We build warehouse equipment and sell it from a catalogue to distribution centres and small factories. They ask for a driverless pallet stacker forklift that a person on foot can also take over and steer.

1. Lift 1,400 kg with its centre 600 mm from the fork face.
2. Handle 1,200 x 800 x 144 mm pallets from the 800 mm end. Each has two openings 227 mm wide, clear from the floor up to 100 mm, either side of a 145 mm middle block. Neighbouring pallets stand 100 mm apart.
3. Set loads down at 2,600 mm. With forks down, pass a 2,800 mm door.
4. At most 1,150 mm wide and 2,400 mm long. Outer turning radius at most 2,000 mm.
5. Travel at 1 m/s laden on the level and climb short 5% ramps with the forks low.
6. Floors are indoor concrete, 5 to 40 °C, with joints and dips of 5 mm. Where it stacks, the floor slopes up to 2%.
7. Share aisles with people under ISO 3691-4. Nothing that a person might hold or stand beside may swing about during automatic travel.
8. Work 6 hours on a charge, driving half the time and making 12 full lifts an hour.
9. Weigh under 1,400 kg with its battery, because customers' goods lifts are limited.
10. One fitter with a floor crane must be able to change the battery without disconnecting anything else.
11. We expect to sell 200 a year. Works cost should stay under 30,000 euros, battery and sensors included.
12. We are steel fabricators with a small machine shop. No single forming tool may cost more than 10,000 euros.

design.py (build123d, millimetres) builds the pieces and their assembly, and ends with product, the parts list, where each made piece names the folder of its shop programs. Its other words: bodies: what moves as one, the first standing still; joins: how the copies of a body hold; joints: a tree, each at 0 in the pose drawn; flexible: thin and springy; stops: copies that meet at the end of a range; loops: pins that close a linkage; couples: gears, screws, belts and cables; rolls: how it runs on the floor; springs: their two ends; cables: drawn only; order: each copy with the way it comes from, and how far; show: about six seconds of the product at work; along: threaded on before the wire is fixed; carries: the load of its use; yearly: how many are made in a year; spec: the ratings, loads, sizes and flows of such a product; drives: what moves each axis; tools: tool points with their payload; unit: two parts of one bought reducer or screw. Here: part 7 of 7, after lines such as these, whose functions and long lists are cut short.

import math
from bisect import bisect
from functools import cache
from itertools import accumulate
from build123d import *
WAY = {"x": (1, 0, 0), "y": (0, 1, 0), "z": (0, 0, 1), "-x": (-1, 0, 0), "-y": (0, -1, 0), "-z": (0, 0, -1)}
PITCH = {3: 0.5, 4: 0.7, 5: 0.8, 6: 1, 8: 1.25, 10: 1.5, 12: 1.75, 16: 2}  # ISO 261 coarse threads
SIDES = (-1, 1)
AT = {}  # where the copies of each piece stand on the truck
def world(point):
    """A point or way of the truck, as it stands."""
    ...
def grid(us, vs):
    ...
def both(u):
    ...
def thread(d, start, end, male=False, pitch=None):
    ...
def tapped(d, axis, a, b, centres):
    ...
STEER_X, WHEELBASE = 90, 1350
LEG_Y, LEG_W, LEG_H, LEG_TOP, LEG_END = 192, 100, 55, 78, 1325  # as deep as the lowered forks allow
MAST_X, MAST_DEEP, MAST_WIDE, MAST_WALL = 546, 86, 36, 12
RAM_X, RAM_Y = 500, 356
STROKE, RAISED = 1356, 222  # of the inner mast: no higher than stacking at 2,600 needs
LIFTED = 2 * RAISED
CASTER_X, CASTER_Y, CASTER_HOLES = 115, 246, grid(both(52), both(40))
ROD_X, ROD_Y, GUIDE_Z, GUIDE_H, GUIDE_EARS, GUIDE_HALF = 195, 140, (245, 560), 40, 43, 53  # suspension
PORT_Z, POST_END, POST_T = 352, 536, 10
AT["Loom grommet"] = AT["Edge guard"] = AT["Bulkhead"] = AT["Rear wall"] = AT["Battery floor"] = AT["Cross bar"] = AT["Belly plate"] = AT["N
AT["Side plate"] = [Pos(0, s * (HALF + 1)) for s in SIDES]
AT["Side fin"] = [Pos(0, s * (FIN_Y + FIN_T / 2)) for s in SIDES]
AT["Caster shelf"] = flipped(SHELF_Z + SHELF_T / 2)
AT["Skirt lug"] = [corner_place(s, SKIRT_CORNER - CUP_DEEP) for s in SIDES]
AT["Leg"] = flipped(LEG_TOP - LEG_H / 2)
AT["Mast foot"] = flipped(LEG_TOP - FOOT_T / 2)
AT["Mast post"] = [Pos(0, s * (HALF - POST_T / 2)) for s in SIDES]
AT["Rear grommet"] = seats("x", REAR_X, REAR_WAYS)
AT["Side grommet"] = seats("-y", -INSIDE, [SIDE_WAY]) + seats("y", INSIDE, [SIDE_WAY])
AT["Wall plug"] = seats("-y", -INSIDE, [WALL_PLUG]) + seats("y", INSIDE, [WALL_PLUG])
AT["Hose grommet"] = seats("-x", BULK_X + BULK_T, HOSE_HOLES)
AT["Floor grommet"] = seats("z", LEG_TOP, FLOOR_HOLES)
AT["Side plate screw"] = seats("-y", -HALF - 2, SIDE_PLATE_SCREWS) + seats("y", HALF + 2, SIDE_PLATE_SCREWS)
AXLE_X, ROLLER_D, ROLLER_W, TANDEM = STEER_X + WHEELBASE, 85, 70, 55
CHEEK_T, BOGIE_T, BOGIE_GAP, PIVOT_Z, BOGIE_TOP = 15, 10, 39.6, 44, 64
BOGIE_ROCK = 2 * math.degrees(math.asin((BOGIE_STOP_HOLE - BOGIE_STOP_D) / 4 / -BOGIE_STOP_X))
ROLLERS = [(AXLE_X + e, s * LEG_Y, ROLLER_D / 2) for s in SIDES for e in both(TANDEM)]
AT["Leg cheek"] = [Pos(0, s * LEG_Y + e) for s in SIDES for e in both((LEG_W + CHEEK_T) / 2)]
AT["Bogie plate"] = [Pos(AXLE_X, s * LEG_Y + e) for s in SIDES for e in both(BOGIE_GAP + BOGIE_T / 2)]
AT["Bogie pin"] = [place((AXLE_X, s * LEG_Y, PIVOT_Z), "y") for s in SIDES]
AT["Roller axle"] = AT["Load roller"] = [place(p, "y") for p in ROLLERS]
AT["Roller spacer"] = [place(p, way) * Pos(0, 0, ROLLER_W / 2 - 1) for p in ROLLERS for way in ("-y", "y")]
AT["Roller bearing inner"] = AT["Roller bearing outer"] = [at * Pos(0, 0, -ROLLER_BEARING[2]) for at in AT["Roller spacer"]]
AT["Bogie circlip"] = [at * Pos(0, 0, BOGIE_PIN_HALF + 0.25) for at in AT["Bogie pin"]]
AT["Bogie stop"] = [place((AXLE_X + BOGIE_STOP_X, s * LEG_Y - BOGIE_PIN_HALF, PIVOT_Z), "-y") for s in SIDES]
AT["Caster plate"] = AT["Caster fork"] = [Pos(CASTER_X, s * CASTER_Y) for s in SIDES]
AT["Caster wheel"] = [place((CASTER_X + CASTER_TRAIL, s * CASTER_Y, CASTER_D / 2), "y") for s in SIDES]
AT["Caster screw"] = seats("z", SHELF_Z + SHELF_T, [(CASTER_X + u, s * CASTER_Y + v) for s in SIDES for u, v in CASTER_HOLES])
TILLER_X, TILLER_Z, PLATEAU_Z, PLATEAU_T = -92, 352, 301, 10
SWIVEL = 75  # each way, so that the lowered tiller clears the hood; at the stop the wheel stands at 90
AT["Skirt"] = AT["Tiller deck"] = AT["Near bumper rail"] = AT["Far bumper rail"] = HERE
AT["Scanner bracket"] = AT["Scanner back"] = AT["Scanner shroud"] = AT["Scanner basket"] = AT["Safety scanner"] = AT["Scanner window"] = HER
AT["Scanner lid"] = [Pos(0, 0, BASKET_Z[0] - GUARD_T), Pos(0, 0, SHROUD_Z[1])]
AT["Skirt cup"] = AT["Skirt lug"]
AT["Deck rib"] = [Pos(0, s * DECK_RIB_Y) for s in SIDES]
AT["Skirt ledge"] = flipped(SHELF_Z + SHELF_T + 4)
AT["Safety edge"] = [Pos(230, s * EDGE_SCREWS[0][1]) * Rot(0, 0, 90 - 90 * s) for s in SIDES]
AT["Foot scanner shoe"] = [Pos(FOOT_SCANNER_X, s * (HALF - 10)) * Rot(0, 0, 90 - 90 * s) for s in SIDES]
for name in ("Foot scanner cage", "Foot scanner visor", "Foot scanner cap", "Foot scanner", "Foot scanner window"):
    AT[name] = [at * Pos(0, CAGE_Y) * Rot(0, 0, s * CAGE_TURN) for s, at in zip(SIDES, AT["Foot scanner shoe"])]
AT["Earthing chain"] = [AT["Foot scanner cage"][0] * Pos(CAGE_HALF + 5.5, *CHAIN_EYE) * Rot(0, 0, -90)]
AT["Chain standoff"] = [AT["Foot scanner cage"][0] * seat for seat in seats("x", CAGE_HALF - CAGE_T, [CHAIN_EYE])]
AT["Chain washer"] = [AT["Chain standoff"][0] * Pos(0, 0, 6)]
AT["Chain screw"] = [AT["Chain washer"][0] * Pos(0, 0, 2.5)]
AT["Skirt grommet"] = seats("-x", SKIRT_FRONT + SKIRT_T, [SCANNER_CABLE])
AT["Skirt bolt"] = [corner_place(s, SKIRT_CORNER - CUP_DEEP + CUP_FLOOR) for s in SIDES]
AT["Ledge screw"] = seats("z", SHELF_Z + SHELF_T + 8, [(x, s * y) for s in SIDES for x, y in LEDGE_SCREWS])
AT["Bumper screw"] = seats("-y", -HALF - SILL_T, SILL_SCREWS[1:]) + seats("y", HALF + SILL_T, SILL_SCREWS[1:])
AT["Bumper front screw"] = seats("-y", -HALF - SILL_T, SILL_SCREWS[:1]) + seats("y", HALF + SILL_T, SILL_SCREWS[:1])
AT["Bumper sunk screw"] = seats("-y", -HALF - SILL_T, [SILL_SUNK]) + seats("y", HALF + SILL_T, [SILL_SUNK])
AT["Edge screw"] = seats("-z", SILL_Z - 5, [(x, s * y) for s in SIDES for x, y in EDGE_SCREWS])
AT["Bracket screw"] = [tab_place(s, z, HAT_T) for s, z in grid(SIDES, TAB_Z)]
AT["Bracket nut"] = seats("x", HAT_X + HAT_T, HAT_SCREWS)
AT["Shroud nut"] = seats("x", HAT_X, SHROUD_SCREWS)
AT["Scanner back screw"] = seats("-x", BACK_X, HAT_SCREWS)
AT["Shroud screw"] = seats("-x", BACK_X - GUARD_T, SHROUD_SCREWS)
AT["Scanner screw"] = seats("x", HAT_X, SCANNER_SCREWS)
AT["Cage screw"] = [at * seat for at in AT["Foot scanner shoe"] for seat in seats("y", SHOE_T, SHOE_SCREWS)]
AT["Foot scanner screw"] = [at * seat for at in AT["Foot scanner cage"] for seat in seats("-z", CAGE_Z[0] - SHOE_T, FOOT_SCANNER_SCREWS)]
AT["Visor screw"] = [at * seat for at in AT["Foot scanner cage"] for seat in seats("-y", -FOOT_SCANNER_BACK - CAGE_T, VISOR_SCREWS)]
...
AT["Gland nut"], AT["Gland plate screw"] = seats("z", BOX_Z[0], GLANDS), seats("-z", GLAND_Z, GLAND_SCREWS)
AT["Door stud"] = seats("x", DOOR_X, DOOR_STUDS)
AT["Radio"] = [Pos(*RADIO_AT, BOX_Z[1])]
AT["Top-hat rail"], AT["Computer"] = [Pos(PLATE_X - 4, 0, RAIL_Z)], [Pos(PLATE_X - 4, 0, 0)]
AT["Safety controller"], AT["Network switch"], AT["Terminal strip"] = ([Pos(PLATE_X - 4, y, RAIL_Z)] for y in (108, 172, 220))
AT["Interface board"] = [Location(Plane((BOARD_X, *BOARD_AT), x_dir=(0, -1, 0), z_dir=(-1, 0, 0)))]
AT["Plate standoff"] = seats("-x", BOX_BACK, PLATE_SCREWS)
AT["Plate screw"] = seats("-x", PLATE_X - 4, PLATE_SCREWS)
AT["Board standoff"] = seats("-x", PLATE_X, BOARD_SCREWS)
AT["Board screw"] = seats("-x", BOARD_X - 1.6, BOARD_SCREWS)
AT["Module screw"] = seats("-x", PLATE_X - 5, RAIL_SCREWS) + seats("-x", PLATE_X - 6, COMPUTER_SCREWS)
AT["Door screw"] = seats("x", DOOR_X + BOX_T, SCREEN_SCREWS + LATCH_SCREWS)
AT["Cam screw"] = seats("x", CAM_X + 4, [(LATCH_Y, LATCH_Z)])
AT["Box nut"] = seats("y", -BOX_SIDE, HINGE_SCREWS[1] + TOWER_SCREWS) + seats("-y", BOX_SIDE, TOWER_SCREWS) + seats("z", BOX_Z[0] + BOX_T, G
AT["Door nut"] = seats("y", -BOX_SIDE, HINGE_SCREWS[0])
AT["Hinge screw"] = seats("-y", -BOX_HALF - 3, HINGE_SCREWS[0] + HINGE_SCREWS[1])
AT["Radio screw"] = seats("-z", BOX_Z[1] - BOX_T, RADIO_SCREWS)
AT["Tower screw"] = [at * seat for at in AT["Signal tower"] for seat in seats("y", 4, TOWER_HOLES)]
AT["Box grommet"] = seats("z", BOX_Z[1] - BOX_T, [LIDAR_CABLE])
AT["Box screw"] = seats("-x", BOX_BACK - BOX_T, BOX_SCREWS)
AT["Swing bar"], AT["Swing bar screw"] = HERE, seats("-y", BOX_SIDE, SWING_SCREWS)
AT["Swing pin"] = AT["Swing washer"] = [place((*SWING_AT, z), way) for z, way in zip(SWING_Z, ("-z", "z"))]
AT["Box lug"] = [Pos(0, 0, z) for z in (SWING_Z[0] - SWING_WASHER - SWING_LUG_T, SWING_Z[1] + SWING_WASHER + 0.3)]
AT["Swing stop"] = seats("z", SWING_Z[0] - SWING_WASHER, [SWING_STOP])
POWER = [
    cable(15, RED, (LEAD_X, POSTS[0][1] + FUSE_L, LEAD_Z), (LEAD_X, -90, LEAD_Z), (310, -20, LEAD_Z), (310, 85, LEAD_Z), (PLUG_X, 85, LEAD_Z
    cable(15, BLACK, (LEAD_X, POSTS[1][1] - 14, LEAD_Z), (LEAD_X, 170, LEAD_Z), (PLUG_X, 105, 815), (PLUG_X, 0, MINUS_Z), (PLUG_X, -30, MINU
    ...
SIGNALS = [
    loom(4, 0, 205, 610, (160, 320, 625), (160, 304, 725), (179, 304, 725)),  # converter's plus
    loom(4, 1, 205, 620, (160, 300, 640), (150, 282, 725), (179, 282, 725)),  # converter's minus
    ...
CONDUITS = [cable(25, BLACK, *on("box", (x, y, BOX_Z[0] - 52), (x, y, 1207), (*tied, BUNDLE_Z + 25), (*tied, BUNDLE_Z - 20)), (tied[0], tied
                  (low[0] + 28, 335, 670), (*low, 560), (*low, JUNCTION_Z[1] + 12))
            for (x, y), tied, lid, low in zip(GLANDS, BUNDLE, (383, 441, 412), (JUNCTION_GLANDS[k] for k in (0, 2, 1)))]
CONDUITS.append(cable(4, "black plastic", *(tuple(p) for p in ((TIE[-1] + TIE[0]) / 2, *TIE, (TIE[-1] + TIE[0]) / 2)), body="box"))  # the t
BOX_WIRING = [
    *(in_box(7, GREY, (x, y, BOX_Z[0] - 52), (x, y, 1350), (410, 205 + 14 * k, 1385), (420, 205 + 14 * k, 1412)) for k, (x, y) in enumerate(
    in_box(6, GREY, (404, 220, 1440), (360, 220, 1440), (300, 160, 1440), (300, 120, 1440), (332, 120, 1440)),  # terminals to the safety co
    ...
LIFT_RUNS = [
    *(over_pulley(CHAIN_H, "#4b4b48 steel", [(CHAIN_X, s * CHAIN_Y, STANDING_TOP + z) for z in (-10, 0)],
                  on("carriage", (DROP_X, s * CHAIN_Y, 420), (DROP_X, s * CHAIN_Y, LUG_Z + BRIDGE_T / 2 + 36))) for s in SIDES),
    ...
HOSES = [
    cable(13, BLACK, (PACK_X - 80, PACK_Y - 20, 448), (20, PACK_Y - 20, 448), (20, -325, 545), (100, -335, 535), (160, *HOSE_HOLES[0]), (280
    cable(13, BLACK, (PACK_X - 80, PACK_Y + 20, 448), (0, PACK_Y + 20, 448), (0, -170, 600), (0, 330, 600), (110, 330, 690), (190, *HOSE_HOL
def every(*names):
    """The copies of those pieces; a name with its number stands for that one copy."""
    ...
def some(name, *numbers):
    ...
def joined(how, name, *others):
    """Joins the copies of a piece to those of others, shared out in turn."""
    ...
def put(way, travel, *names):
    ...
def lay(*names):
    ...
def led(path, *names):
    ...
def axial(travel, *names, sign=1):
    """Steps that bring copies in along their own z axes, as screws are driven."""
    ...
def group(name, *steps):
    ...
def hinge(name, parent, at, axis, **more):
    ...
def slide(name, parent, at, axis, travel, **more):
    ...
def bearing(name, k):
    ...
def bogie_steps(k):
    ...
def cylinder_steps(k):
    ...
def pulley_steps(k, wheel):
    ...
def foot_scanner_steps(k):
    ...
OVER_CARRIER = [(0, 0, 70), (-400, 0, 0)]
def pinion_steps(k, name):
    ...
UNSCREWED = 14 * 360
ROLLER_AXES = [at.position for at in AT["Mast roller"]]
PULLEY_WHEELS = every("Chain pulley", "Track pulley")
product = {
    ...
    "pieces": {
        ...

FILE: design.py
        "Legend holder": {"bought": "legend holder for 22 mm buttons", "finish": "#b8bcc4 plastic", "grams": 2},
        "Data socket": {"bought": "panel socket RJ45 with cap, 22 mm", "finish": "steel", "grams": 30, "threads": BUTTON_THREAD},
        "Signal tower": {"bought": "signal tower 70 mm, three tiers and buzzer, wall bracket, 24 V 5 W", "finish": "#15171a plastic", "grams": 450},
        "Green tier": {"bought": "signal tower 70 mm, three tiers and buzzer, wall bracket, 24 V 5 W", "finish": "#7dffb0 plastic", "grams": 50},
        "Clear tier": {"bought": "signal tower 70 mm, three tiers and buzzer, wall bracket, 24 V 5 W", "finish": "#c9d2cf plastic", "grams": 50},
        "Conduit gland": {"bought": "conduit gland M32x1.5 for 25 mm conduit", "finish": "black plastic", "grams": 30, "threads": [thread(32, (0, 0, 0), (0, 0, -10), True, 1.5)]},
        "Conduit clamp": {"bought": "worm-drive hose clip DIN 3017 25-40 x 9", "finish": "zinc steel", "grams": 16},
        "Gland nut": {"bought": "gland nut M32x1.5", "finish": "black plastic", "grams": 6, "threads": [thread(32, (0, 0, 0), (0, 0, 6), False, 1.5)]},
        "Radio": {"bought": "WLAN client with Ethernet port, 24 V 5 W", "finish": "#7d828c paint", "grams": 300, "threads": tapped(4, "z", 0, 8, grid([0], both(35)))},
        "Mounting plate": {"folder": "mounting_plate", "material": "aluminium 5052-H32", "finish": "aluminium"},
        "Top-hat rail": {"bought": "rail EN 60715 35 x 7.5 x 226", "finish": "zinc steel", "grams": 75},
        "Safety controller": {"bought": "modular safety controller with eight monitored outputs, speed monitor and CANopen Safety, 24 V 8 W, with rail clamp", "finish": "#e8c61a plastic", "grams": 520},
        "Network switch": {"bought": "Ethernet switch 8 ports, 24 V 4 W, with rail clamp", "finish": "#3d4a5c paint", "grams": 280},
        "Terminal strip": {"bought": "terminal strip with fuses and keyed plugs, 24 V 10 A, with rail clamp", "finish": "#8f9398 plastic", "grams": 140},
        "Computer": {"bought": "fanless navigation computer with CAN, 24 V 35 W", "finish": "#6f747a paint", "grams": 1700},
        "Interface board": {"folder": "interface_board", "material": "FR4", "finish": "#1f6b3a plastic"},
        "Plate standoff": {"bought": "STANDOFF M6x12"},
        "Plate screw": {"bought": "ISO4762 M6x12"},
        "Board standoff": {"bought": "STANDOFF M3x12"},
        "Board screw": {"bought": "ISO4762 M3x6"},
        "Module screw": {"bought": "ISO7380 M4x6"},
        "Door screw": {"bought": "ISO7380 M4x6"},
        "Cam screw": {"bought": "ISO7380 M5x10"},
        "Box nut": {"bought": "CLINCH M4"},
        "Door nut": {"bought": "CLINCH M4"},
        "Door stud": {"bought": "STUD M4x10", "finish": "#33373f paint"},
        "Hinge screw": {"bought": "ISO7380 M4x8"},
        "Radio screw": {"bought": "ISO7380 M4x8"},
        "Gland plate screw": {"bought": "ISO7380 M4x10"},
        "Tower screw": {"bought": "ISO7380 M4x10", "finish": "zinc steel"},
        "Box grommet": {"bought": "rubber grommet 8 x 12 x 2", "finish": "black rubber", "material": "rubber"},
        "Box screw": {"bought": "ISO4762 M8x16"},
        "Box lug": {"folder": "box_lug", "material": "structural steel S355", "finish": "#26282b paint"},
        "Swing bar": {"folder": "swing_bar", "material": "mild steel S235", "finish": "#23262e paint"},
        "Swing bar screw": {"bought": "ISO4762 M6x14"},
        "Swing pin": {"bought": "shoulder screw 10 x 12, thread M8, to ISO 7379", "finish": "blackened steel", "material": "steel", "threads": [thread(8, (0, 0, 0), (0, 0, -13), True)]},
        "Swing washer": {"bought": "bronze thrust washer 10 x 16 x 1.5", "finish": "bronze", "grams": 1.5},
        "Swing stop": {"bought": "ISO4762 M8x10"},
    },
    "bodies": {
        "chassis": every("Bulkhead"),
        "carrier": every("Ring carrier", "Rod socket", "Guide rod", "Stop washer", "Stop washer screw", "Jacking screw", "Spring nut", "Socket screw", "Steering ring outer", "Ring screw",
                         "Traction motor", "Motor screw", "Brake", "Brake screw", "Motor encoder", "Encoder screw", "Steering motor", "Steering encoder", "Flange screw", "Lock rod"),
        "steering": every("Gearbox case", "Ring gear", "Steering ring inner", "Gearbox screw"),
        "traction": every("Gearbox output", "Drive wheel", "Wheel nut"),
        "layshaft": every("Gearbox layshaft"),
        "rotor": every("Traction rotor", "Gearbox input", "Brake disc", "Encoder hub", "Hub set screw"),
        "steering pinion": every("Steering motor shaft", "Steering pinion-1", "Pinion key-1", "Pinion set screw-1"),
        "encoder pinion": every("Steering encoder shaft", "Steering pinion-2", "Pinion key-2", "Pinion set screw-2"),
        "tiller foot": every("Tiller stem", "Tiller disc", "Tiller lug", "Tilt bush", "Strut foot pin", "Swivel bearing inner", "Stem nut", "Swivel rotor", "Rotor set screw",
                             "Tilt sensor", "Tilt sensor screw"),
        "tiller": every("Tiller arm", "Arm cover", "Arm cover screw", "Tilt magnet", "Tilt pin", "Tilt pin screw", "Pivot cap", "Strut head pin", "Tiller yoke", "Yoke screw", "Grip core", "Core screw",
                        "Near grip", "Far grip", "Tiller head", "Head cover", "Head washer", "Head screw", "Head tapping screw", "Rocker", "Horn button", "Throttle sensor", "Belly switch", "Tiller board"),
        "strut rod": every("Gas spring rod"),
        "strut": every("Gas spring"),
        "throttle": every("Throttle shaft", "Throttle wing"),
        "belly button": every("Belly plunger", "Belly button"),
        "inner mast": every("Inner upright", "Upright rib", "Inner foot bridge", "Foot bridge screw", "Head bridge", "Head rib", "Wire eye-1", "Pulley lug", "Pulley foot", "Lug screw", "Pulley pin",
                            "Pulley bearing inner", "Pulley circlip", "Piston", "Piston seal", "Piston band", "Piston rod", "Ball seat", "Ball washer", "Rod pad", "Rod washer", "Rod screw",
                            *some("Mast roller stud", 1, 2, 3, 4)),
        "carriage": every("Carriage plate", "Backrest", "Carriage cheek", "Roller boss", "Roller bar", "Anchor lug", "Chain anchor", "Fork blade", "Fork bar", "Tip bracket", "Tip sensor", "Load sensor",
                          "Wire arm", "Wire eye-2", "Track lug", "Track end", "Track end screw", "Pallet camera", "Camera screw", *some("Anchor nut", 3, 4, 7, 8), *some("Mast roller stud", 5, 6, 7, 8)),
        "box": every("Box shell", "Near box side", "Far box side", "Sealing frame-1", "Box nut", "Swing bar", "Swing bar screw", "Swing pin", "Swing washer", "Hinge box leaf", *some("Hinge screw", 5, 6, 7, 8),
                     "Gland plate", "Gland plate screw", "Conduit gland", "Conduit clamp", "Gland nut", "Plate standoff", "Mounting plate", "Plate screw", "Top-hat rail", "Safety controller",
                     "Network switch", "Terminal strip", "Computer", "Module screw", "Board standoff", "Interface board", "Board screw", "Box grommet", "Radio", "Radio screw", "Stop disc", "Stop button",
                     "Start button", "Reset button", *some("Legend holder", 6, 7), *some("Button nut", 9, 10, 11, 12), "Signal tower", "Green tier", "Clear tier", "Tower screw"),
        **{f"box screw {k}": some("Box screw", k) for k in (1, 2)},
        "door": every("Box door", "Sealing frame-2", "Door gasket", "Door nut", "Door stud", "Hinge door leaf", *some("Hinge screw", 1, 2, 3, 4), "Door latch", "Touchscreen", "Door screw", "Blue lamp", "Green lamp",
                      "Amber lamp", "Key switch", "Blanking plug", "Data socket", *some("Legend holder", *range(1, 6)), *some("Button nut", *range(1, 9))),
        "latch": every("Latch spindle", "Latch cam", "Cam screw"),
        **{f"mast roller {k}": some("Mast roller", k) for k in range(1, 9)},
        **{f"pulley {k}": [PULLEY_WHEELS[k - 1], f"Pulley bearing outer-{k}"] for k in (1, 2, 3)},
        **{f"bogie {k}": some("Bogie plate", 2 * k - 1, 2 * k) + some("Roller axle", 2 * k - 1, 2 * k) + some("Roller spacer", *range(4 * k - 3, 4 * k + 1))
           + some("Roller bearing inner", *range(4 * k - 3, 4 * k + 1)) for k in (1, 2)},
        **{f"load roller {k}": some("Load roller", k) + some("Roller bearing outer", 2 * k - 1, 2 * k) for k in range(1, 5)},
        **{f"caster {k}": some("Caster fork", k) for k in (1, 2)},
        **{f"caster wheel {k}": some("Caster wheel", k) for k in (1, 2)},
    },
    "joins": [
        # MAG fillet welds, dressed flush round the battery; TIG on the sheet of the box and the scanner guard. Bearings and round steel pins go in with retaining compound;
        # roller studs, sensors, pistons and screws go in with threadlocker, but for those with lock nuts and those of plastic covers.
        *joined("weld", "Bulkhead", "Leg", "Battery floor", "Near side wall", "Far side wall", "Caster shelf"),
        *joined("weld", "Rear wall", "Battery floor", "Near side wall", "Far side wall", "Anchor bridge", "Mast foot", "Leg", "Cross bar", "Mast rail"),
        *joined("weld", "Leg", "Mast foot", "Leg cheek", "Cross bar", "Belly plate", "Battery floor", "Mast rail"), *joined("weld", "Belly plate", "Bulkhead", "Cross bar"),
        *joined("weld", "Battery floor", "Cross bar", "Battery stop"),
        *joined("weld", "Side fin", "Caster shelf", "Hood bridge", "Bumper boss"), *joined("weld", "Caster shelf", "Skirt lug"), *joined("weld", "Hood bridge", "Hood post"),
        *joined("weld", "Near side wall", "Side fin-1", "Mast post-1"), *joined("weld", "Far side wall", "Side fin-2", "Mast post-2"),
        *joined("weld", "Outer upright", "Leg", "Mast rail", "Mast stay"), *joined("weld", "Mast stay", "Mast post"), *joined("weld", "Mast rail", "Anchor bridge", "Top bridge"),
        *joined("weld", "Mast rail-2", "Box lug"),
        *joined("weld", "Skirt", "Skirt cup", "Skirt ledge", "Tiller deck", "Deck rib"), *joined("weld", "Tiller deck", "Deck rib", "Hood tab"),
        *joined("weld", "Scanner basket", "Scanner back", "Scanner lid-1"), *joined("weld", "Scanner shroud", "Scanner lid-2"), *joined("weld", "Foot scanner visor", "Foot scanner cap"),
        *joined("weld", "Ring carrier", "Rod socket"), *joined("weld", "Tiller disc", "Tiller stem", "Tiller lug"), *joined("weld", "Tiller stem", "Tiller lug"),
        *joined("weld", "Inner upright", "Upright rib", "Head bridge"), *joined("weld", "Head bridge", "Upright rib", "Head rib"),
        *joined("weld", "Cylinder barrel", "Cylinder base", "Cylinder collar"), *joined("weld", "Pulley lug", "Pulley foot", "Pulley pin"), *joined("weld", "Cylinder fork", "Outer upright", "Mast rail"),
        *joined("weld", "Carriage plate", "Backrest", "Carriage cheek", "Fork blade", "Fork bar"), *joined("weld", "Carriage cheek", "Backrest", "Roller boss", "Roller bar", "Anchor lug"),
        *joined("weld", "Backrest", "Track lug"), *joined("weld", "Roller bar-2", "Wire arm"),
        *joined("weld", "Fork blade", "Fork bar", "Tip bracket"), *joined("weld", "Box shell", "Near box side", "Far box side", "Sealing frame-1"), *joined("weld", "Box door", "Sealing frame-2"),
        *joined("press", "Side fin", "Panel standoff"), *joined("press", "Box shell", "Plate standoff"), *joined("press", "Mounting plate", "Board standoff"),
        *joined("press", "Scanner bracket", "Bracket nut"), *joined("press", "Scanner back", "Shroud nut"), *joined("press", "Foot scanner cage-1", "Chain standoff"), *joined("press", "Box door", "Door nut"),
        *joined("press", "Near box side", *some("Box nut", *range(1, 8))), *joined("press", "Far box side", *some("Box nut", 8, 9, 10)),
        *joined("press", "Box shell", *some("Box nut", 11, 12, 13, 14)), *joined("press", "Box door", "Door stud"),
        *joined("press", "Bogie plate-1", "Roller axle-1", "Roller axle-2"), *joined("press", "Bogie plate-2", "Roller axle-1", "Roller axle-2"),
        *joined("press", "Bogie plate-3", "Roller axle-3", "Roller axle-4"), *joined("press", "Bogie plate-4", "Roller axle-3", "Roller axle-4"),
        *joined("press", "Leg cheek-1", "Bogie pin-1"), *joined("press", "Leg cheek-3", "Bogie pin-2"),
        *joined("press", "Near side wall", "Wall plug-1"), *joined("press", "Far side wall", "Wall plug-2"),
        *joined("press", "Roller axle", "Roller bearing inner"), *joined("press", "Load roller", "Roller bearing outer"),
        *joined("press", "Guide block", "Guide bush"),
        *joined("press", "Swivel housing", "Swivel bearing outer"), *joined("press", "Tiller stem", "Swivel bearing inner"),
        *joined("press", "Tiller lug", "Tilt bush", "Strut foot pin"),
        *joined("snap", "Head cover", "Rocker", "Horn button"), *joined("snap", "Tiller head", "Belly switch"),
        *joined("glue", "Tiller arm", "Strut head pin", "Pivot cap"), *joined("glue", "Tilt pin-1", "Tilt magnet"), *joined("glue", "Near grip", "Grip core-1"), *joined("glue", "Far grip", "Grip core-2"),
        *joined("glue", "Throttle shaft", "Throttle wing"), *joined("glue", "Belly plunger", "Belly button"), *joined("glue", "Swivel housing", "Friction ring"), *joined("glue", "Sealing frame-2", "Door gasket"),
        *joined("press", "Pulley pin", "Pulley bearing inner"), *([wheel, f"Pulley bearing outer-{k + 1}", "press"] for k, wheel in enumerate(PULLEY_WHEELS)),
        *joined("press", "Cylinder gland", "Gland bush", "Rod wiper"),
        *joined("glue", "Tiller yoke", "Near grip", "Far grip"), *joined("glue", "Hood", "Dash"), *joined("glue", "Near side wall", "Near wall cap"), *joined("glue", "Far side wall", "Far wall cap"),
        *joined("clamp", "Bogie pin", "Bogie circlip"), *joined("clamp", "Pulley pin", "Pulley circlip"), *joined("clamp", "Conduit gland", "Conduit clamp"), *joined("clamp", "Bulkhead", "Edge guard"),
        *joined("clamp", "Dash", *DASH_UNITS),  # by their own clamps, which aren't drawn
        *joined("clamp", "Top-hat rail", "Safety controller", "Network switch", "Terminal strip"),
        *joined("rests", "Battery", "Battery floor"), *joined("rests", "Battery lid", "Hood bridge", "Bulkhead", "Rear wall"),
    ],

    "joints": [
        slide("carrier", "chassis", (ROD_X, 0, CARRIER_Z), WAY["z"], (-DROOP, BUMP)),
        hinge("steering", "carrier", (STEER_X, 0, GEAR_Z + GEAR_W + 11), "z", range=[-90, 90]),
        hinge("traction", "steering", (STEER_X, 0, WHEEL_D / 2), "y"),
        hinge("layshaft", "steering", (STEER_X, LAYSHAFT_Y, 210), "z"),
        hinge("rotor", "carrier", (STEER_X, 0, 450), "z"),
        hinge("steering pinion", "carrier", (STEER_X, -MESH, CARRIER_TOP), "z"),
        hinge("encoder pinion", "carrier", (STEER_X, MESH, CARRIER_TOP), "z"),
        hinge("tiller foot", "chassis", (TILLER_X, 0, (SWIVEL_TOP + SWIVEL_FOOT) / 2), "z", range=list(both(SWIVEL)), holds_by=["Friction ring-1", "Tiller stem-1"]),
        hinge("tiller", "tiller foot", (TILLER_X, 0, TILLER_Z), "-y", range=[0, TILT], holds_by="hand"),
        hinge("strut rod", "tiller foot", (STRUT_FOOT[0], 0, STRUT_FOOT[1]), "-y"),
        slide("strut", "strut rod", Vector(STRUT_FOOT[0], 0, STRUT_FOOT[1]) + STRUT_WAY * (STRUT_L - 95), STRUT_WAY, (STRUT_SPARE - STRUT_STROKE, STRUT_SPARE)),
        hinge("throttle", "tiller", (THROTTLE_X, 0, THROTTLE_Z), "y", range=[-25, 25], holds_by="hand"),
        slide("belly button", "tiller", (BELLY_X, 0, HEAD_TOP + 15), WAY["z"], (-4, 0), holds_by="hand"),
        *(hinge(f"box screw {k + 1}", "chassis", (BOX_BACK + 7, y, z), "-x", type="screw", pitch=PITCH[8], range=[0, UNSCREWED], comes_out=True) for k, (y, z) in enumerate(BOX_SCREWS)),
        hinge("box", "chassis", (*SWING_AT, sum(SWING_Z) / 2), "-z", range=[0, SWING], after={f"box screw {k}": UNSCREWED for k in (1, 2)}, holds_by=["Box screw-1", "Box shell-1"]),
        hinge("door", "box", (HINGE_X, -BOX_HALF - 6, sum(HINGE_Z) / 2), "z", range=[0, 180], after={"latch": 90}, holds_by=["Latch cam-1", "Sealing frame-1"]),
        hinge("latch", "door", (CAM_X - 8, LATCH_Y, LATCH_Z), "-x", range=[0, 90], holds_by=["Latch spindle-1", "Door latch-1"]),
        slide("inner mast", "chassis", (MAST_X, 0, 600), WAY["z"], (-RAISED, STROKE - RAISED)),
        slide("carriage", "inner mast", (MAST_X, 0, 750), WAY["z"], (-RAISED, STROKE - RAISED)),
        *(hinge(f"mast roller {k + 1}", "inner mast" if k < 4 else "carriage", at, "y") for k, at in enumerate(ROLLER_AXES)),
        *(hinge(f"pulley {k + 1}", "inner mast", (at * Pos(0, 0, PULLEY_OUT)).position, "y") for k, at in enumerate(PULLEYS)),
        *(hinge(f"bogie {k + 1}", "chassis", (AXLE_X, s * LEG_Y, PIVOT_Z), "y", range=list(both(BOGIE_ROCK)), holds_by="load") for k, s in enumerate(SIDES)),  # the floor sets them
        *(hinge(f"load roller {k + 1}", f"bogie {k // 2 + 1}", at, "y") for k, at in enumerate(ROLLERS)),
        *(hinge(f"caster {k + 1}", "chassis", (CASTER_X, s * CASTER_Y, 160), "z") for k, s in enumerate(SIDES)),
        *(hinge(f"caster wheel {k + 1}", f"caster {k + 1}", at.position, "y") for k, at in enumerate(AT["Caster wheel"])),
    ],
    "stops": [
        {"joint": "carrier", "at": -DROOP, "between": ["Stop washer-3", "Guide block-3"]},
        {"joint": "carrier", "at": BUMP, "between": ["Stop washer-1", "Guide block-1"]},
        *({"joint": f"bogie {k}", "at": end, "between": [f"Bogie plate-{2 * k - 1}", f"Bogie stop-{k}"]} for k in (1, 2) for end in both(BOGIE_ROCK)),
        {"joint": "tiller foot", "at": -SWIVEL, "between": ["Tiller disc-1", "Swivel stop-1"]},
        {"joint": "tiller foot", "at": SWIVEL, "between": ["Tiller disc-1", "Swivel stop-2"]},
        {"joint": "tiller", "at": 0, "between": ["Tiller arm-1", "Tiller lug-1"]},
        {"joint": "tiller", "at": TILT, "between": ["Tiller arm-1", "Tiller lug-1"]},
        {"joint": "box", "at": SWING, "between": ["Swing bar-1", "Swing stop-1"]},
        {"joint": "door", "at": 180, "between": ["Hinge door leaf-1", "Hinge box leaf-1"]},
        {"joint": "inner mast", "at": -RAISED, "between": ["Piston-1", "Cylinder base-1"]},
        {"joint": "inner mast", "at": STROKE - RAISED, "between": ["Piston-1", "Cylinder gland-1"]},
    ],
    "loops": [{"between": ["strut", "tiller"], "at": world((STRUT_HEAD[0], 0, STRUT_HEAD[1])), "axis": world(WAY["y"])}],
    "couples": [
        {"follows": "layshaft", "drive": "traction", "ratio": BEVEL_STAGE, "between": ["Gearbox layshaft-1", "Gearbox output-1"], "unit": True},
        {"follows": "rotor", "drive": "layshaft", "ratio": -FIRST_STAGE, "between": ["Gearbox input-1", "Gearbox layshaft-1"], "unit": True},
        {"follows": "steering pinion", "drive": "steering", "ratio": -RING_TEETH / PINION_TEETH, "between": ["Steering pinion-1", "Ring gear-1"]},
        {"follows": "encoder pinion", "drive": "steering", "ratio": -RING_TEETH / PINION_TEETH, "between": ["Steering pinion-2", "Ring gear-1"]},
        {"follows": "carriage", "drive": "inner mast", "ratio": 1, "cable": True},
    ],
    "springs": [{"copy": f"Suspension spring-{k + 1}", "from": ["carrier", world((ROD_X, s * ROD_Y, SPRING_Z))], "to": ["chassis", world((ROD_X, s * ROD_Y, GUIDE_Z[1]))]}
                for k, s in enumerate(SIDES)],
    "drives": [
        {"joint": "traction", "by": ["Traction motor-1", "Traction rotor-1"], "rated": 130, "peak": 330, "speed": 600, "brake": True, "with": "steering"},  # 28:1 at 0.92; 1.2 m/s
        {"joint": "steering", "by": ["Steering motor-1", "Steering motor shaft-1"], "rated": 180, "peak": 355, "speed": 55},  # 5:1 at 0.95
        # two bores of 40 at 145 bar, relief at 170, 8 L/min; the check valve holds the load, not a brake
        {"joint": "inner mast", "by": ["Cylinder barrel-1", "Piston rod-1"], "rated": 36400, "peak": 42700, "speed": 53, "brake": True},
    ],
    "tools": [{"on": "Carriage plate-1", "at": world((FACE_X + 600, 0, FORK_TOP + LIFTED)), "payload_kg": 1400}],
    "rolls": {"along": world(WAY["x"]), "driven_by": "traction",
              "wheels": [["traction", "Drive wheel-1"], *([f"load roller {k}", f"Load roller-{k}"] for k in range(1, 5)), *([f"caster wheel {k}", f"Caster wheel-{k}"] for k in (1, 2))]},
    "carries": [{"on": every("Fork blade"), "newtons": 13700}],
    # Supply rails:
    #   24 V traction, 273 A rated and 426 A for seconds, from the battery (280 Ah) through the 300 A fuse on its post, the 320 A plug, and the main and safety contactors in series
    #   (350 A each), 70 mm2: traction controller (85 A rated, 220 A peak), steering controller (18 A, 36 A peak, 6 mm2 behind a 40 A fuse) and, through the pump contactor and 50 mm2,
    #   the pump motor (160 A).
    #   24 V key, from ahead of the contactors through a 15 A fuse and the power key: the converter, and the key input of each motor controller, which feeds its logic and
    #   precharges its capacitors. They stay charged through a safety stop, and the contactors close only when both controllers report them within 2 V of the battery.
    #   24 V control, 10 A, from the isolated converter, through the junction box and the conduits: computer, switch, screen, radio, scanners, boards.
    #   The battery is charged in place, at its plug under the lid. To renew it, the lid comes off, the control box swings aside, still wired, and a floor crane lifts it straight out.
    # Drivers and inputs:
    #   traction motor: traction controller U, V, W, three orange cores of 16 mm2; the motor encoder's first channel: its encoder input;
    #   brake and lowering valve: its two coil outputs, each through a contact of the brake relay; pump motor: its chopper, in the minus lead;
    #   steering motor: steering controller, orange three-core; steering encoder, swivel sensor, tiller board, battery meter: CAN; rockers, horn button, throttle, belly switch: tiller board;
    #   the CAN bus (ISO 11898-2) ends in 120 ohm on the interface board and on the tiller board;
    #   coils of the three contactors and the brake relay, and safe torque off of both controllers: an output of the safety controller each. It reads every mirror contact back
    #   before it starts again, so that one welded contact neither keeps the truck running nor goes unnoticed; horn, lamps and towers: interface board;
    #   stop buttons, safety edges, scanners and tilt sensor: two-channel inputs of the safety controller, which takes the torque off and drops the brake relay and the contactors;
    #   the motor encoder's second channel: the safety controller's speed monitor, which checks it against the drive's report and chooses the scanners' fields;
    #   both height encoders and the pressure sensor: the safety controller. If the carriage lags twice the mast's travel by 10, a chain is slack: lowering and travel stop, and only
    #   lifting is left. Above 500 of lift it shuts the suspension lock's valve, and holds the truck to 0.3 m/s and to 0.1 m/s2 sideways;
    #   pallet camera, load sensor and tip sensors: through the cable chain; lidar, screen, radio and data socket: Ethernet switch.
    "cables": POWER + SIGNALS + CONDUITS + BOX_WIRING + LIFT_RUNS + HOSES,
    "order": [
        # chassis and outer mast, welded in a jig
        lay("Bulkhead"), put("x", 50, "Leg"), put("-z", 60, "Cross bar"), put("-z", 30, "Belly plate"),
        put("z", 800, "Battery floor"), put("z", 800, "Battery stop"), put("-z", 100, "Mast foot"), put("z", 800, "Rear wall"), put("-x", 300, "Caster shelf"),
        led([(0, -60, 0)], "Near side wall"), led([(0, 60, 0)], "Far side wall"), put("-y", 60, "Side fin-1", "Mast post-1"), put("y", 60, "Side fin-2", "Mast post-2"),
        put("-z", 150, "Skirt lug"), put("z", 50, "Hood bridge"), *axial(40, "Hood post"), put("z", 100, "Leg cheek"), put("x", 150, "Mast rail"), put("x", 150, "Anchor bridge"),
        put("x", 150, "Outer upright"), put("x", 100, "Mast stay"), put("-x", 50, "Top bridge"), put("-y", 30, "Cylinder fork-1"), put("y", 30, "Cylinder fork-2", "Box lug"),
        *axial(20, "Bumper boss"), *axial(60, "Panel standoff", sign=-1),
        *axial(36, "Rail grommet"), *axial(16, "Rear grommet", "Side grommet", "Wall plug", "Hose grommet", "Floor grommet"), put("-x", 16, "Loom grommet"), put("z", 70, "Edge guard"),
        # load rollers and casters
        *bogie_steps(1), *bogie_steps(2),
        *(put("-z", 200, *(f"Caster {part}-{k}" for part in ("plate", "fork", "wheel"))) for k in (1, 2)), *axial(30, "Caster screw"),
        # branch fuses, suspension and drive
        put("-x", 300, "Steering fuse", "Control fuse"), *axial(300, *some("Switchgear screw", 11, 12, 13, 14)),
        # the blocks line up on the rods, and the springs are wound up, before the suspension is screwed to its seats
        *(group(f"guide {k}", lay(f"Guide block-{k}"), put("z", 45, f"Guide bush-{k}")) for k in range(1, 5)), group("carrier", lay("Ring carrier"), put("z", 30, "Rod socket")),
        group("suspension", lay("@carrier"), put("z", 40, "Spring nut"), put("z", 180, "Guide rod"), *axial(30, "Socket screw"), put("z", 250, "Suspension spring"),
              put("-z", 60, "@guide 1", "@guide 2"), put("z", 70, "@guide 3", "@guide 4"), *axial(10, "Stop washer"), *axial(60, "Stop washer screw", "Jacking screw"),
              put("z", 60, "Lock cylinder", "Lock rod")),
        put("-x", 450, "@suspension"), *axial(30, "Guide screw"), *axial(70, "Lock screw"),
        group("drive", lay("Gearbox case", "Gearbox input", "Gearbox layshaft", "Gearbox output"), put("-y", 80, "Drive wheel"), put("-y", 40, "Wheel nut"), put("z", 50, "Ring gear"),
              put("z", 40, "Steering ring inner", "Steering ring outer"), *axial(50, "Gearbox screw")),
        led([(0, 0, -5), (-450, 0, 0)], "@drive"), *axial(50, "Ring screw"),
        led(OVER_CARRIER, "Traction motor", "Traction rotor"), *axial(250, "Motor screw"), put("z", 80, "Brake", "Brake disc"), *axial(60, "Brake screw"), put("z", 35, "Motor encoder", "Encoder hub"),
        led(OVER_CARRIER, "Encoder screw"), *axial(30, "Hub set screw"), *pinion_steps(1, "Steering motor"), *pinion_steps(2, "Steering encoder"), *axial(300, "Flange screw"),
        # cylinders, chains, inner mast and carriage
        *cylinder_steps(1), *cylinder_steps(2), *axial(50, "Cylinder screw"), *axial(60, "Port seal"), *axial(60, "Burst valve"), *axial(12, "Breather"),
        put("-y", 20, "Cylinder keeper-1"), put("y", 20, "Cylinder keeper-2"), *axial(20, "Keeper screw"),
        *(group(f"chain {k}", lay(f"Lift chain-{k}"), put("-z", 90, f"Anchor nut-{k + 8}")) for k in (1, 2)),
        put("z", 1750, "@chain 1", "@chain 2", "Cable track", "Height encoder"), *axial(20, "Track screw", "Height encoder screw"), *axial(60, *some("Anchor nut", 1, 2)), *axial(60, *some("Anchor nut", 5, 6)),
        group("carriage", lay("Carriage plate"), put("z", 30, "Backrest"), put("-x", 30, "Carriage cheek"), *axial(30, "Roller boss"),
              put("-y", 40, "Anchor lug-1", "Roller bar-1"), put("y", 40, "Anchor lug-2", "Roller bar-2"), put("x", 50, "Fork bar"), put("x", 50, "Fork blade"), put("-z", 60, "Tip bracket"),
              put("-x", 60, "Track lug", "Wire arm"), *axial(50, "Tip sensor", "Load sensor", "Wire eye-2"), put("z", 30, "Track end"), *axial(20, "Track end screw"),
              put("z", 70, "Chain anchor"), *(led([(0, 0, -drop), (0, s * 120, 0)], f"Anchor nut-{k}") for k, drop, s in ((3, 42, -1), (4, 42, 1), (7, 27, -1), (8, 27, 1))),
              *(put(way, 20, f"Mast roller-{k}", f"Mast roller stud-{k}") for k, way in zip(range(5, 9), ("-y", "-y", "y", "y"))), put("-x", 80, "Pallet camera"), *axial(20, "Camera screw")),
        group("mast", lay("Head bridge"), put("z", 30, "Head rib"), put("-z", 30, "Inner upright"), put("x", 40, "Upright rib"),
              *(step for k, wheel in enumerate(PULLEY_WHEELS) for step in pulley_steps(k + 1, wheel)), *axial(50, "Lug screw", "Wire eye-1"),
              put("-z", 950, "@carriage"), put("-z", 40, "Inner foot bridge"), *axial(40, "Foot bridge screw"),
              *(put(way, 20, f"Mast roller-{k}", f"Mast roller stud-{k}") for k, way in zip(range(1, 5), ("-y", "-y", "y", "y")))),
        put("z", 10, "Ball seat"), put("z", 10, "Ball washer"), put("z", 2200, "@mast"), put("z", 10, "Rod pad"), put("z", 10, "Rod washer"), *axial(70, "Rod screw"),
        # power pack, controllers and battery
        put("-x", 400, "Power pack"), *axial(400, "Pack screw"), put("-x", 400, "Cooling plate"), *axial(30, "Cooling plate screw"), put("-x", 400, *CONTROLLERS), *axial(30, "Controller screw"),
        put("-x", 300, "Main contactor", "Safety contactor", "Pump contactor", "Brake relay", "Horn"), put("z", 100, "Battery plug"), *axial(50, *some("Switchgear screw", *range(1, 11)), "Plug screw"),
        led([(4, 0, 0), (0, 0, 600)], "Junction box"), led([(25, 0, 0), (0, 120, 0)], "Junction screw-1"), led([(25, 0, 0), (0, 0, 400)], "Junction screw-2"),
        *axial(20, "Junction gland"), put("z", 800, "Battery"), put("z", 30, "Main fuse"), *axial(50, "Post screw"),
        # skirt with the tiller's arm and the scanner
        group("foot", lay("Tiller disc"), put("-z", 20, "Tiller stem"), put("z", 20, "Tiller lug"), put("-y", 15, "Tilt bush-1"), put("y", 15, "Tilt bush-2"),
              put("z", 60, "Gas spring", "Gas spring rod"), put("y", 55, "Strut foot pin"), put("x", 60, "Tilt sensor"), *axial(25, "Tilt sensor screw")),
        group("swivel", lay("Swivel housing"), put("-z", 20, *bearing("Swivel", 1)), put("z", 20, *bearing("Swivel", 2))),
        group("tilt pin", lay("Tilt pin-1"), put("y", 10, "Tilt magnet")),
        group("shroud", lay("Scanner shroud"), put("z", 20, "Scanner lid-2")),
        group("bracket", lay("Scanner bracket"), *axial(10, "Bracket nut")),
        group("scanner", lay("Scanner back"), *axial(10, "Shroud nut"), put("-x", 20, "Scanner basket"), put("-z", 20, "Scanner lid-1"), put("z", 150, "Safety scanner", "Scanner window"), *axial(20, "Scanner screw"),
              put("-x", 130, "@shroud"), *axial(20, "Shroud screw")),
        group("skirt", lay("Skirt"), *axial(30, "Skirt cup"), put("x", 100, "Skirt ledge"), put("z", 30, "Tiller deck"), put("x", 160, "Deck rib"), put("z", 30, "Hood tab"), *axial(20, "Swivel stop"),
              put("-z", 280, "@swivel"), *axial(30, "Swivel screw"), put("z", 25, "Friction ring"), put("z", 175, "@foot"), *axial(45, "Stem nut"),
              put("-z", 45, "Swivel sensor", "Swivel rotor"), *axial(40, "Swivel sensor screw", "Rotor set screw"),
              put("-x", 90, "Tiller arm"), put("-y", 55, "@tilt pin"), put("y", 55, "Tilt pin-2"), *axial(50, "Tilt pin screw"), put("y", 70, "Strut head pin"), *axial(15, "Pivot cap"),
              put("x", 30, "Arm cover"), *axial(30, "Arm cover screw"),
              put("x", 90, "Pivot cowl"), *axial(130, "Cowl screw"), *axial(14, "Skirt grommet"), put("-x", 30, "@bracket"), *axial(20, "Bracket screw"), put("-x", 30, "@scanner"), *axial(20, "Scanner back screw")),
        put("-x", 250, "@skirt"), *axial(30, "Ledge screw", "Skirt bolt"),
        # control box, lidar and guard
        group("door", lay("Box door"), *axial(10, "Door nut"), *axial(15, "Door stud", sign=-1), put("x", 20, "Sealing frame-2"), put("x", 20, "Door gasket"),
              put("-x", 50, "Door latch", "Latch spindle"), put("x", 10, "Latch cam"), *axial(15, "Cam screw"), put("-x", 50, "Touchscreen", *some("Legend holder", 1, 2, 3, 4, 5)), *axial(12, "Door screw"),
              put("-x", 50, "Blue lamp", "Green lamp", "Amber lamp", "Key switch", "Blanking plug", "Data socket"), *axial(50, *some("Button nut", *range(1, 9)))),
        group("plate", lay("Mounting plate"), *axial(20, "Board standoff", sign=-1), put("-x", 20, "Top-hat rail", "Computer", "Interface board"), *axial(20, "Module screw", "Board screw"),
              put("y", 230, "Safety controller"), put("y", 130, "Network switch"), put("y", 90, "Terminal strip")),
        group("glands", lay("Gland plate"), *axial(20, "Conduit gland", "Gland nut"), *axial(20, "Conduit clamp")),
        group("box", lay("Box shell"), *axial(10, *some("Box nut", 11, 12, 13, 14)), put("-y", 20, "Near box side"), put("y", 20, "Far box side"), put("-x", 20, "Sealing frame-1"),
              *axial(10, *some("Box nut", *range(1, 11))), put("y", 20, "Swing bar"),
              *(led([(0, -40, 0), (0, 0, rise), (-250, 0, 0)], *some("Swing bar screw", k, k + 2)) for k, rise in ((1, 60), (2, -60))),
              put("-z", 30, "@glands"), *axial(20, "Gland plate screw"), *axial(20, "Plate standoff", sign=-1), put("-x", 250, "@plate"), *axial(20, "Plate screw"),
              *axial(20, "Box grommet"), put("z", 20, "Radio"), led([(0, 0, -35), (-200, 0, 0)], "Radio screw"),
              *axial(10, "Stop disc", *some("Legend holder", 6, 7)),
              *axial(50, "Stop button", "Start button", "Reset button"), *axial(45, *some("Button nut", 9, 10, 11, 12)),
              put("-y", 20, "Signal tower-1", "Green tier-1", *some("Clear tier", 1, 2)), put("y", 20, "Signal tower-2", "Green tier-2", *some("Clear tier", 3, 4)), *axial(90, "Tower screw")),
        *axial(20, "Swing stop"), put("-x", 100, "@box"), put("y", 60, "Swing washer"), *axial(40, "Swing pin"), *axial(250, "Box screw"),
        led([(0, -14, 0), (-60, 0, 0)], "@door"), *(put("-y", 20, f"Hinge box leaf-{k}", f"Hinge door leaf-{k}") for k in (1, 2)), *axial(90, "Hinge screw"),
        put("-x", 30, "Lidar post"), *axial(20, "Lidar post screw"), put("z", 20, "Navigation lidar"), *axial(20, "Lidar screw"),
        put("-x", 30, "Mast guard"), *axial(10, "Guard clip"), *axial(20, "Guard screw"),
        # covers, bumpers and foot scanners
        group("hood", lay("Hood"), put("-x", 60, "Dash"), *axial(50, *DASH_UNITS)), put("z", 700, "@hood"), *axial(10, "Hood washer"), *axial(20, "Hood screw"),
        put("-y", 50, "Near corner panel", "Side plate-1"), put("y", 50, "Far corner panel", "Side plate-2"), *axial(15, "Panel washer"), *axial(30, "Panel screw", "Side plate screw"),
        led([(0, 0, 40), (0, -150, 0)], "Near wall cap"), led([(0, 0, 40), (0, 150, 0)], "Far wall cap"), led([(0, 0, 8), (-3.5, 0, 0), (0, 0, 70), (0, -900, 0)], "Battery lid"),
        put("-y", 20, "Near bumper rail"), put("y", 20, "Far bumper rail"), *axial(20, "Bumper screw", "Bumper front screw", "Bumper sunk screw"), put("-z", 20, "Safety edge"), *axial(35, "Edge screw"),
        put("-y", 20, "Foot scanner shoe-1"), put("y", 20, "Foot scanner shoe-2"), *axial(80, "Cage screw"),
        *(step for k in (1, 2) for step in foot_scanner_steps(k)), *axial(20, "Foot scanner screw"),
        *axial(10, "Chain washer"), put((-1, -1, 0), 10, "Earthing chain"), *axial(15, "Chain screw"),
        # tiller head
        put("z", 20, "Tiller yoke"), *axial(90, "Yoke screw"), put("z", 130, "Tiller head"), led([(0, 0, 72), (70, 0, 0)], "Head washer"), *axial(260, "Head screw"),
        *(group(f"grip {k}", lay(name), put((0, s * math.cos(math.radians(CORE_RISE)), -math.sin(math.radians(CORE_RISE))), 120, f"Grip core-{k}"))
          for k, s, name in zip((1, 2), SIDES, ("Near grip", "Far grip"))),
        put("z", 170, "@grip 1", "@grip 2"), *axial(15, "Core screw"),
        put("x", 60, "Tiller board"), *axial(50, *some("Head tapping screw", 1, 2)),
        group("throttle", lay("Throttle sensor", "Throttle shaft"), put("-y", 35, "Throttle wing-1"), put("y", 35, "Throttle wing-2")), put("x", 60, "@throttle"),
        *axial(40, *some("Head tapping screw", 3, 4)), group("head cover", lay("Head cover"), *axial(25, "Rocker", "Horn button")), put("x", 40, "@head cover"), led([(50, 0, 0), (0, 0, 150)], *some("Head tapping screw", 5, 6)),
        put("z", 20, "Belly switch", "Belly plunger"), put("z", 40, "Belly button"),
    ],
    "show": [
        {"move": {"inner mast": -RAISED}, "seconds": 1},
        {"move": {"traction": 400}, "seconds": 1.2},
        {"move": {"inner mast": 900}, "seconds": 1.8},
        {"move": {"traction": 0}, "seconds": 1},
        {"move": {"steering": 70, "inner mast": 0}, "seconds": 1.2},
        {"move": {"steering": 0, "tiller": 55, "tiller foot": 30}, "seconds": 0.8},
        {"move": {"tiller": 0, "tiller foot": 0}, "seconds": 0.6},
    ],
    "spec": {
        "size": [1012, 2115, None],
        "grams": 1100000,
        "flows": [{"of": "oil", "bar": 170, "in": world((ELBOW_X, s * RAM_Y, PORT_Z + ELBOW_UP - 4)), "out": world((RAM_X, s * RAM_Y, PISTON_Z + 20)), "bore": 6} for s in SIDES],
        "volts": 24, "watts": 4800, "run_hours": 6,
    },
}
